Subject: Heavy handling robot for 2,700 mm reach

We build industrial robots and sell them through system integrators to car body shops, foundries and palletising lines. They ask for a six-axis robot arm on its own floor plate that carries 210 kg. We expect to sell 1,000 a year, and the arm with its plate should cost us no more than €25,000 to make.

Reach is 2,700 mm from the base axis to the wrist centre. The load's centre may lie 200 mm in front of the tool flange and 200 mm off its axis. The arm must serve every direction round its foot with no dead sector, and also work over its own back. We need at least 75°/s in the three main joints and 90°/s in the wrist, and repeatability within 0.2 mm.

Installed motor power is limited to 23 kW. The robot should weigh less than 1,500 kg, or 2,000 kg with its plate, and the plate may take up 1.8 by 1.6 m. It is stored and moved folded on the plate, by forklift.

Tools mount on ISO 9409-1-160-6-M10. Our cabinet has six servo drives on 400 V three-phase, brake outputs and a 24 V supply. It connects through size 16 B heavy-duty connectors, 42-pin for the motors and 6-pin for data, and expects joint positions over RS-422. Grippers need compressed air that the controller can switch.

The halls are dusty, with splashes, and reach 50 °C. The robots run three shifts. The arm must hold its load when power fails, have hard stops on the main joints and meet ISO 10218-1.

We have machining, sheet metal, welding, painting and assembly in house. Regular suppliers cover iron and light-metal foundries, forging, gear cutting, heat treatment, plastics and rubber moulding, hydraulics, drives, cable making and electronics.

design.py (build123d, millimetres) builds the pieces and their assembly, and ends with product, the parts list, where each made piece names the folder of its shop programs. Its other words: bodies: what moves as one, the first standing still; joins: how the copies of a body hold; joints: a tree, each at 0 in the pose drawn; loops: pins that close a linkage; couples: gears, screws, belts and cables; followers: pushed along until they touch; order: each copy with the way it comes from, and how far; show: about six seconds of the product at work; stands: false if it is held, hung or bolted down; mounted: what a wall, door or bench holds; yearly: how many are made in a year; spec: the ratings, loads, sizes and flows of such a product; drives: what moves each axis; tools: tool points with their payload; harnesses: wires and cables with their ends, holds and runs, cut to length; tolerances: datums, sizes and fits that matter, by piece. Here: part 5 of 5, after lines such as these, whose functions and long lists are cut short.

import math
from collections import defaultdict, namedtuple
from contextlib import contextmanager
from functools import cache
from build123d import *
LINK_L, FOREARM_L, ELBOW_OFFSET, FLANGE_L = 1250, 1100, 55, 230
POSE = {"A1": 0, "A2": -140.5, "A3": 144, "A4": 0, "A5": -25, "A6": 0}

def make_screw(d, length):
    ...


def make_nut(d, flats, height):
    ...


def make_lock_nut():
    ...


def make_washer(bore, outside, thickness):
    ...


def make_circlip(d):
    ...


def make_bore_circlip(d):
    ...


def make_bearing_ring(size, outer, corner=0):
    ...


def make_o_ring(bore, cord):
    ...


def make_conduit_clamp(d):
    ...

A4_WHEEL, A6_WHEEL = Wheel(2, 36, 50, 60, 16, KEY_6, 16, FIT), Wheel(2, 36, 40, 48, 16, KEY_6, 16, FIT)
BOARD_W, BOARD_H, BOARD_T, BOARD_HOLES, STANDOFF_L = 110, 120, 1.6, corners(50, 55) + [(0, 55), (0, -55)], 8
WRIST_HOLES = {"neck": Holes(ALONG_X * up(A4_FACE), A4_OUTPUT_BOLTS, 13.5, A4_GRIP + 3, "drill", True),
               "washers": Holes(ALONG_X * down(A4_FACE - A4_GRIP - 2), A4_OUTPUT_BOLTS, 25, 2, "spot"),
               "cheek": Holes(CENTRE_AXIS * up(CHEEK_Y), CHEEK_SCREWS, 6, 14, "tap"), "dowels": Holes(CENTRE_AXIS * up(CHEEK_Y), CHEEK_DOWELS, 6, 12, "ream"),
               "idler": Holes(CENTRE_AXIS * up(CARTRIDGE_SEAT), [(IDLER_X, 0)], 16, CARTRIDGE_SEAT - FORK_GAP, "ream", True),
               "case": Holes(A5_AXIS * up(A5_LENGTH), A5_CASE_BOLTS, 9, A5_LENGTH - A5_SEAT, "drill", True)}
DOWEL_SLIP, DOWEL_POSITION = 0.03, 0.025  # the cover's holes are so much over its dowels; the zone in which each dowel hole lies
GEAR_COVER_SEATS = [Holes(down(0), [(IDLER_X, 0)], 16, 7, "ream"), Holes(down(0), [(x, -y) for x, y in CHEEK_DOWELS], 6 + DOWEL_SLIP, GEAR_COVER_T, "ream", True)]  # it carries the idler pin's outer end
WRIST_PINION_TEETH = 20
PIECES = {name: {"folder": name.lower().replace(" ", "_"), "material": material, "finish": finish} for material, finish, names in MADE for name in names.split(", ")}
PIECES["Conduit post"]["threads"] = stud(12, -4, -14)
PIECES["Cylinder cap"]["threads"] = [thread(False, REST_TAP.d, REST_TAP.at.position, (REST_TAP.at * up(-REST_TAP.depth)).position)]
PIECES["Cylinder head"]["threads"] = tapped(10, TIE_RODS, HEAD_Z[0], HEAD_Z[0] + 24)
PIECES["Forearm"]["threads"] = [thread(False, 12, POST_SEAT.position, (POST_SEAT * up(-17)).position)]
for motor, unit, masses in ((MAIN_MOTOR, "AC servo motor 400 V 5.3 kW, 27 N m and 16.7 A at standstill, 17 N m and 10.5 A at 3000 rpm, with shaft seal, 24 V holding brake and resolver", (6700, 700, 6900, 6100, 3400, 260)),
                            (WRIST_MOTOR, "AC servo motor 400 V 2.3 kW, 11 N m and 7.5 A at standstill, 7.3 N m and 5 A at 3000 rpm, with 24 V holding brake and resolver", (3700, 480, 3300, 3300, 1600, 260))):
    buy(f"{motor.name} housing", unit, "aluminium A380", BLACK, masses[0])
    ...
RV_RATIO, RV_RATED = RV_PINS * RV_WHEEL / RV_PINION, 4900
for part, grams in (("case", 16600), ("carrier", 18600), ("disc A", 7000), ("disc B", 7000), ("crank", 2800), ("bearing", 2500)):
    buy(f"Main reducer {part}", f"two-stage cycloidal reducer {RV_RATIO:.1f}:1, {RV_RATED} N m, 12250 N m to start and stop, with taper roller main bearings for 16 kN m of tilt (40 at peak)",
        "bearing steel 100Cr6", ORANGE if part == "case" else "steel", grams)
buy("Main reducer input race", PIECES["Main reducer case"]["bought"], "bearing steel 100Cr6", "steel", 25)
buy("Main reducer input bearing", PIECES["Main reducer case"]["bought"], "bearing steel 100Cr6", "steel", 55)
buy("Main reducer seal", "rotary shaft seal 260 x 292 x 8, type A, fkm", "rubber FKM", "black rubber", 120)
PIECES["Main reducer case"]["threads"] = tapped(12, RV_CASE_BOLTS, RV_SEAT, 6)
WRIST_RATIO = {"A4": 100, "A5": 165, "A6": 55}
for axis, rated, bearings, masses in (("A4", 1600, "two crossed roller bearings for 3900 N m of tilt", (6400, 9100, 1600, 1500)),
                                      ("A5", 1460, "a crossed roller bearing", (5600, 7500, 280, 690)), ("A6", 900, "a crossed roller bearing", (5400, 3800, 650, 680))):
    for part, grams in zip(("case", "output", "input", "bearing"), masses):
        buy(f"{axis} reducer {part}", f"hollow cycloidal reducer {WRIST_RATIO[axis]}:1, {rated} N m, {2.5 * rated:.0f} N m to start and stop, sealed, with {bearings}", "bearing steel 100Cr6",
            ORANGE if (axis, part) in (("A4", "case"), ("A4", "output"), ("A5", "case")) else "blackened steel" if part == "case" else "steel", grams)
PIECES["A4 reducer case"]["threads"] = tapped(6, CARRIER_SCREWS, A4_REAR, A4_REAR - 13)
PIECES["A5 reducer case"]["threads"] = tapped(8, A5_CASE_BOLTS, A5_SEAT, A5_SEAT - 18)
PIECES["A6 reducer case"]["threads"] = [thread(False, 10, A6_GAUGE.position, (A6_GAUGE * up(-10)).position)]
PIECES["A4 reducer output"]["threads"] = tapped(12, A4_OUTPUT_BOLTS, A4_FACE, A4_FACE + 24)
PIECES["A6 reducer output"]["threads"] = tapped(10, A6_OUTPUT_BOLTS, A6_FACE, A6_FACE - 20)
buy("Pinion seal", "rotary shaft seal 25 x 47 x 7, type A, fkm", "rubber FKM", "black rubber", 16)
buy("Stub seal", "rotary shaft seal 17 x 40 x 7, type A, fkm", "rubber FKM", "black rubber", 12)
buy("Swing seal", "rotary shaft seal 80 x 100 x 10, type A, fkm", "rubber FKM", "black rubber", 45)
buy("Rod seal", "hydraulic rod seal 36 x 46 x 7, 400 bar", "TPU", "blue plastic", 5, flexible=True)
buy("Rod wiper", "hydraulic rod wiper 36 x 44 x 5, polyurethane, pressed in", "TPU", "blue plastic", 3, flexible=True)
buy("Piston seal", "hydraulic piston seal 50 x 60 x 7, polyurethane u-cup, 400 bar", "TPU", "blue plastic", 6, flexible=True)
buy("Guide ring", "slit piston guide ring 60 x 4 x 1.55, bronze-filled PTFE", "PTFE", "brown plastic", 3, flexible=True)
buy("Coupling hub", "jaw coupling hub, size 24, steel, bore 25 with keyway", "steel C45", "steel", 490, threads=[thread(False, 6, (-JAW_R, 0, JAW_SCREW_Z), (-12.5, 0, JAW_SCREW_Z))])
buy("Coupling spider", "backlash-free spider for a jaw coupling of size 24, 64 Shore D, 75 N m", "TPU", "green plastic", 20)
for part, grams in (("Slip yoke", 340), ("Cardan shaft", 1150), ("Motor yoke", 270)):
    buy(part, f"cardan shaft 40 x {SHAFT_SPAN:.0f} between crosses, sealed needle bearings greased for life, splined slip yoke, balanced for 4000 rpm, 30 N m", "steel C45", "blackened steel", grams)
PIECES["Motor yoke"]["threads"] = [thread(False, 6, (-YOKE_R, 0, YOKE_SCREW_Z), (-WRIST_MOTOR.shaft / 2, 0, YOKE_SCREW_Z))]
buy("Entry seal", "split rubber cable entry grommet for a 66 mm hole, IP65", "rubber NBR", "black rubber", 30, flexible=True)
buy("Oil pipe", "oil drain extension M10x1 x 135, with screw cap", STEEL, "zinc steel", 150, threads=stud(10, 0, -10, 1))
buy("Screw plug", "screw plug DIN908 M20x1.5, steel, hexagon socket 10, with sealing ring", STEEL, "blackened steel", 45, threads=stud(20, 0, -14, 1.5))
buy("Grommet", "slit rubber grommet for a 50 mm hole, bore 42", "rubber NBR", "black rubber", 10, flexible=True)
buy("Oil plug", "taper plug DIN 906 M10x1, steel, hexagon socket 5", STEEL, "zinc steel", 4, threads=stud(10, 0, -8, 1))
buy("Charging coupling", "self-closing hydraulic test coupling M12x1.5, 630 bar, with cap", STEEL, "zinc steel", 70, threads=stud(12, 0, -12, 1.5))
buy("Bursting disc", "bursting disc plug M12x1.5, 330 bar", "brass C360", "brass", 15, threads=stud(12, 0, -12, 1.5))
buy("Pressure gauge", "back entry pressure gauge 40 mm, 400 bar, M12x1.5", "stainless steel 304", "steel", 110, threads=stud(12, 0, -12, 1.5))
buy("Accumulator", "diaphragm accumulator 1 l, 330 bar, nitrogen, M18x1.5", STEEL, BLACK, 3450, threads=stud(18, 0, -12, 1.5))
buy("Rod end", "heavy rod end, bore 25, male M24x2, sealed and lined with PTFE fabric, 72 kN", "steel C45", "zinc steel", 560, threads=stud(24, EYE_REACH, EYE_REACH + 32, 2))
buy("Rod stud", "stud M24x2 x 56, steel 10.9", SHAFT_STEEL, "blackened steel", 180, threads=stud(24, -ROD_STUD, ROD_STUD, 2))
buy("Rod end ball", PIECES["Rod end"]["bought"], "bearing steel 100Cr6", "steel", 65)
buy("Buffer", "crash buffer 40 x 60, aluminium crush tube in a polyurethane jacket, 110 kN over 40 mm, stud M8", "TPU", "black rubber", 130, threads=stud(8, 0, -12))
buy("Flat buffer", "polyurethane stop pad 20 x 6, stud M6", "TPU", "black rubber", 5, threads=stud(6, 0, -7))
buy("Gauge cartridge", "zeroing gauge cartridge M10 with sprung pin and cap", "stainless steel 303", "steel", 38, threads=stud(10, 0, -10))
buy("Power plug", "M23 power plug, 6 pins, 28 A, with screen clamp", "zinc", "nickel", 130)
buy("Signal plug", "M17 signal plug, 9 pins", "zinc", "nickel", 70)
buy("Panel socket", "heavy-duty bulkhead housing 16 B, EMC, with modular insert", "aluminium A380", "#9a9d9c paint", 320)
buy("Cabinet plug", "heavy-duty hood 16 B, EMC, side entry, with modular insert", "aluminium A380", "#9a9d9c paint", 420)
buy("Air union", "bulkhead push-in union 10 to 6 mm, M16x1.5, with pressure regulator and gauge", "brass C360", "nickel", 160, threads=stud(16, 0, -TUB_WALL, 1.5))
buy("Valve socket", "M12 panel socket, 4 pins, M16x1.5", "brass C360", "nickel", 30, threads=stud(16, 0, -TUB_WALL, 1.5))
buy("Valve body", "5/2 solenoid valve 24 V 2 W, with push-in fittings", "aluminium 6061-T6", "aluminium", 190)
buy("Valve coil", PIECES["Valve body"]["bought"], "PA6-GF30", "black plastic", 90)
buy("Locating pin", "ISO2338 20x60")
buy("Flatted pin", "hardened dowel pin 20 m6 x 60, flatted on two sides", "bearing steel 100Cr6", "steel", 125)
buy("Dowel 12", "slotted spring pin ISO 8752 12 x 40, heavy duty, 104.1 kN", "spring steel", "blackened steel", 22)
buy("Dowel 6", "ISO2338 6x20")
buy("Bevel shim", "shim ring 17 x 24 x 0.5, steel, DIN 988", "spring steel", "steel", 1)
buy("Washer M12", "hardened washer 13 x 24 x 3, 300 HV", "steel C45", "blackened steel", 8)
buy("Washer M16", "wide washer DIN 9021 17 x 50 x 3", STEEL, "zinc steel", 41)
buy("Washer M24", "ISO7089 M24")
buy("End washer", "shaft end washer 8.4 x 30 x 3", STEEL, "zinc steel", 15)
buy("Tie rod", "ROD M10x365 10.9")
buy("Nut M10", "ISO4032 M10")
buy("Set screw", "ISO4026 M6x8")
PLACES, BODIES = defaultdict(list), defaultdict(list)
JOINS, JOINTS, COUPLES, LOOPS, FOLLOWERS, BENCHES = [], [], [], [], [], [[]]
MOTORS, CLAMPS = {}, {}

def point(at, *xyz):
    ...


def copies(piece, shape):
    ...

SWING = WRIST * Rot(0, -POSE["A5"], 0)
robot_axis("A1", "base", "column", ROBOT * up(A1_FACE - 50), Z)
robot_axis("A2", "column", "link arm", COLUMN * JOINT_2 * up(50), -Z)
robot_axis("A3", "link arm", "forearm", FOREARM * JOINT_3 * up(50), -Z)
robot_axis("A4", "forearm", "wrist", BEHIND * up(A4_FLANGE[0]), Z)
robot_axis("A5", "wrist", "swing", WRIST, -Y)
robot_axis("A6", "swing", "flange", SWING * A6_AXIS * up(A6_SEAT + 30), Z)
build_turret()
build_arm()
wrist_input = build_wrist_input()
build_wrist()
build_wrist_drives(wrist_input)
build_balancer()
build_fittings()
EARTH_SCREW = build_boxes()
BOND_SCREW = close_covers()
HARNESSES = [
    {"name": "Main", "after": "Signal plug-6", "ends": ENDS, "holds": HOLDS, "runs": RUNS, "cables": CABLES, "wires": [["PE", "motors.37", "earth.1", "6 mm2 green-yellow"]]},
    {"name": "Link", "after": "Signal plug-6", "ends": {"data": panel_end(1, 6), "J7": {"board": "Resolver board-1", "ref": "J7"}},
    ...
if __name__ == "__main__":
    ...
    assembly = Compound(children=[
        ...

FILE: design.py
        *copies("Bearing 6903 outer", make_bearing_ring("6903", outer=True)),  # Bearing 6903 outer
        *copies("Bearing 6903 inner", make_bearing_ring("6903", outer=False)),  # Bearing 6903 inner
        *copies("Bearing 6916 outer", make_bearing_ring("6916", outer=True)),  # Bearing 6916 outer
        *copies("Bearing 6916 inner", make_bearing_ring("6916", outer=False)),  # Bearing 6916 inner
        *copies("Circlip 17", make_circlip(17)),  # Circlip 17
        *copies("Bearing 6203 outer", make_bearing_ring("6203", outer=True)),  # Bearing 6203 outer
        *copies("Bearing 6203 inner", make_bearing_ring("6203", outer=False)),  # Bearing 6203 inner
        *copies("Bearing BS2-2208 outer", make_bearing_ring("BS2-2208", outer=True)),  # Bearing BS2-2208 outer
        *copies("Bearing BS2-2208 inner", make_bearing_ring("BS2-2208", outer=False, corner=1.1)),  # Bearing BS2-2208 inner
        *copies("Bore circlip 40", make_bore_circlip(40)),  # Bore circlip 40
        *copies("Bore circlip 80", make_bore_circlip(80)),  # Bore circlip 80
        *copies("Bore circlip 110", make_bore_circlip(110)),  # Bore circlip 110
        *copies("O-ring 75x3", make_o_ring(75, 3)),  # O-ring 75x3
        *copies("O-ring 33x2", make_o_ring(33, 2)),  # O-ring 33x2
        *copies("O-ring 48x2", make_o_ring(48, 2)),  # O-ring 48x2
        *copies("O-ring 66x2", make_o_ring(66, 2)),  # O-ring 66x2
        *copies("Washer M6", make_washer(6.4, 18, 1.6)),  # Washer M6
        *copies("O-ring 83x3", make_o_ring(83, 3)),  # O-ring 83x3
        *copies("Conduit clamp 20", make_conduit_clamp(20)),  # Conduit clamp 20
        *copies("Conduit clamp 6", make_conduit_clamp(6)),  # Conduit clamp 6
        *copies("Lock nut M4", make_lock_nut()),  # Lock nut M4
        *copies("Lock washer M8", make_washer(8.4, 16, 1.6)),  # Lock washer M8
        *copies("Spacer", make_washer(3.2, 6, STANDOFF_L)),  # Spacer
        *copies("Nut M3", make_nut(3, 5.5, 2.4)),  # Nut M3
        *copies("Screw M10x12", make_screw(10, 12)),  # Screw M10x12
        *copies("Screw M10x25", make_screw(10, 25)),  # Screw M10x25
        *copies("Screw M10x30", make_screw(10, 30)),  # Screw M10x30
        *copies("Screw M12x130", make_screw(12, 130)),  # Screw M12x130
        *copies("Screw M12x35", make_screw(12, 35)),  # Screw M12x35
        *copies("Screw M12x50", make_screw(12, 50)),  # Screw M12x50
        *copies("Screw M12x90", make_screw(12, 90)),  # Screw M12x90
        *copies("Screw M16x130", make_screw(16, 130)),  # Screw M16x130
        *copies("Screw M16x140", make_screw(16, 140)),  # Screw M16x140
        *copies("Screw M16x40", make_screw(16, 40)),  # Screw M16x40
        *copies("Screw M16x60", make_screw(16, 60)),  # Screw M16x60
        *copies("Screw M3x16", make_screw(3, 16)),  # Screw M3x16
        *copies("Screw M4x10", make_screw(4, 10)),  # Screw M4x10
        *copies("Screw M4x40", make_screw(4, 40)),  # Screw M4x40
        *copies("Screw M5x12", make_screw(5, 12)),  # Screw M5x12
        *copies("Screw M6x12", make_screw(6, 12)),  # Screw M6x12
        *copies("Screw M6x14", make_screw(6, 14)),  # Screw M6x14
        *copies("Screw M6x16", make_screw(6, 16)),  # Screw M6x16
        *copies("Screw M6x20", make_screw(6, 20)),  # Screw M6x20
        *copies("Screw M6x8", make_screw(6, 8)),  # Screw M6x8
        *copies("Screw M6x80", make_screw(6, 80)),  # Screw M6x80
        *copies("Screw M8x12", make_screw(8, 12)),  # Screw M8x12
        *copies("Screw M8x30", make_screw(8, 30)),  # Screw M8x30
        *copies("Screw M8x40", make_screw(8, 40)),  # Screw M8x40
    ])

# At the joint: the motor's lasting torque at standstill (two thirds of it at full speed) and its peak, times the ratio and the gearing's efficiency.
SPUR_RATIO = A4_WHEEL.teeth / WRIST_PINION_TEETH
GEARING = {"A1": RV_RATIO, "A2": RV_RATIO, "A3": RV_RATIO, "A4": WRIST_RATIO["A4"] * SPUR_RATIO, "A5": WRIST_RATIO["A5"], "A6": WRIST_RATIO["A6"] * SPUR_RATIO}
SPEED = {"A1": 86, "A2": 84, "A3": 84, "A4": 100, "A5": 110, "A6": 184}
TORQUE = {axis: (27, 65, 0.85) if axis < "A4" else (11, 22, 0.8) for axis in POSE}
ROBOT_KG, FLOOR_PLATE_KG, PAYLOAD_KG = 1258, 433, 210  # the second is an estimate, for the plate with its pads and timbers
# It unfolds, reaches down for a part, lifts it, swings to the next station, turns it there and comes home: A1 to A6, and seconds.
WORK_CYCLE = [(0, 50, -54, 0, 25, 0, 1.1), (55, 92, -70, 0, 88, -175, 1.3), (-20, 55, -68, 0, 60, -30, 1.3), (-70, 75, -78, 90, -20, 180, 1.5), (0, 0, 0, 0, 0, 0, 1.6)]

product = {
    "name": "Six-axis industrial robot, 210 kg payload",
    "yearly": 1000,
    "pieces": PIECES,
    "bodies": BODIES,
    "joins": JOINS,
    "joints": JOINTS,
    "couples": COUPLES,
    "loops": LOOPS,
    "followers": FOLLOWERS,
    "drives": [{"joint": axis, "by": MOTORS[axis]["by"], "rated": min(round(rated * GEARING[axis] * share), RV_RATED), "peak": round(peak * GEARING[axis] * share), "speed": SPEED[axis], "brake": True,
                **{"A5": {"with": "A4"}, "A6": {"with": "A4"}}.get(axis, {})} for axis, (rated, peak, share) in TORQUE.items()],  # the A6 motor turns with A5 too
    "tools": [{"on": "Tool flange-1", "at": point(SWING, -FLANGE_L, 0, 0), "payload_kg": PAYLOAD_KG}],
    "harnesses": HARNESSES,
    "order": BENCHES[0],
    "tolerances": {piece: {"features": [{"at": point(holes.at, *p, -holes.depth / 2), "size": "H7", "position": DOWEL_POSITION} for p in holes.points]}
                   for piece, holes in (("Wrist body", WRIST_HOLES["dowels"]), ("Gear cover", GEAR_COVER_SEATS[1]))},
    "stands": False,
    "mounted": ["Timber bearer-1", "Timber bearer-2"],  # it is stored on loose timbers, folded; to work, the plate is anchored to the floor by its ten holes
    "spec": {"grams": 1000 * (ROBOT_KG + FLOOR_PLATE_KG), "volts": 400, "watts": 23000, "mates": [["Tool flange-1", "PCD 160"]], "loads": [{"in": "Cylinder tube-1", "bar": 285}]},
    "show": [{"move": dict(zip(POSE, angles)), "seconds": seconds} for *angles, seconds in WORK_CYCLE],
}
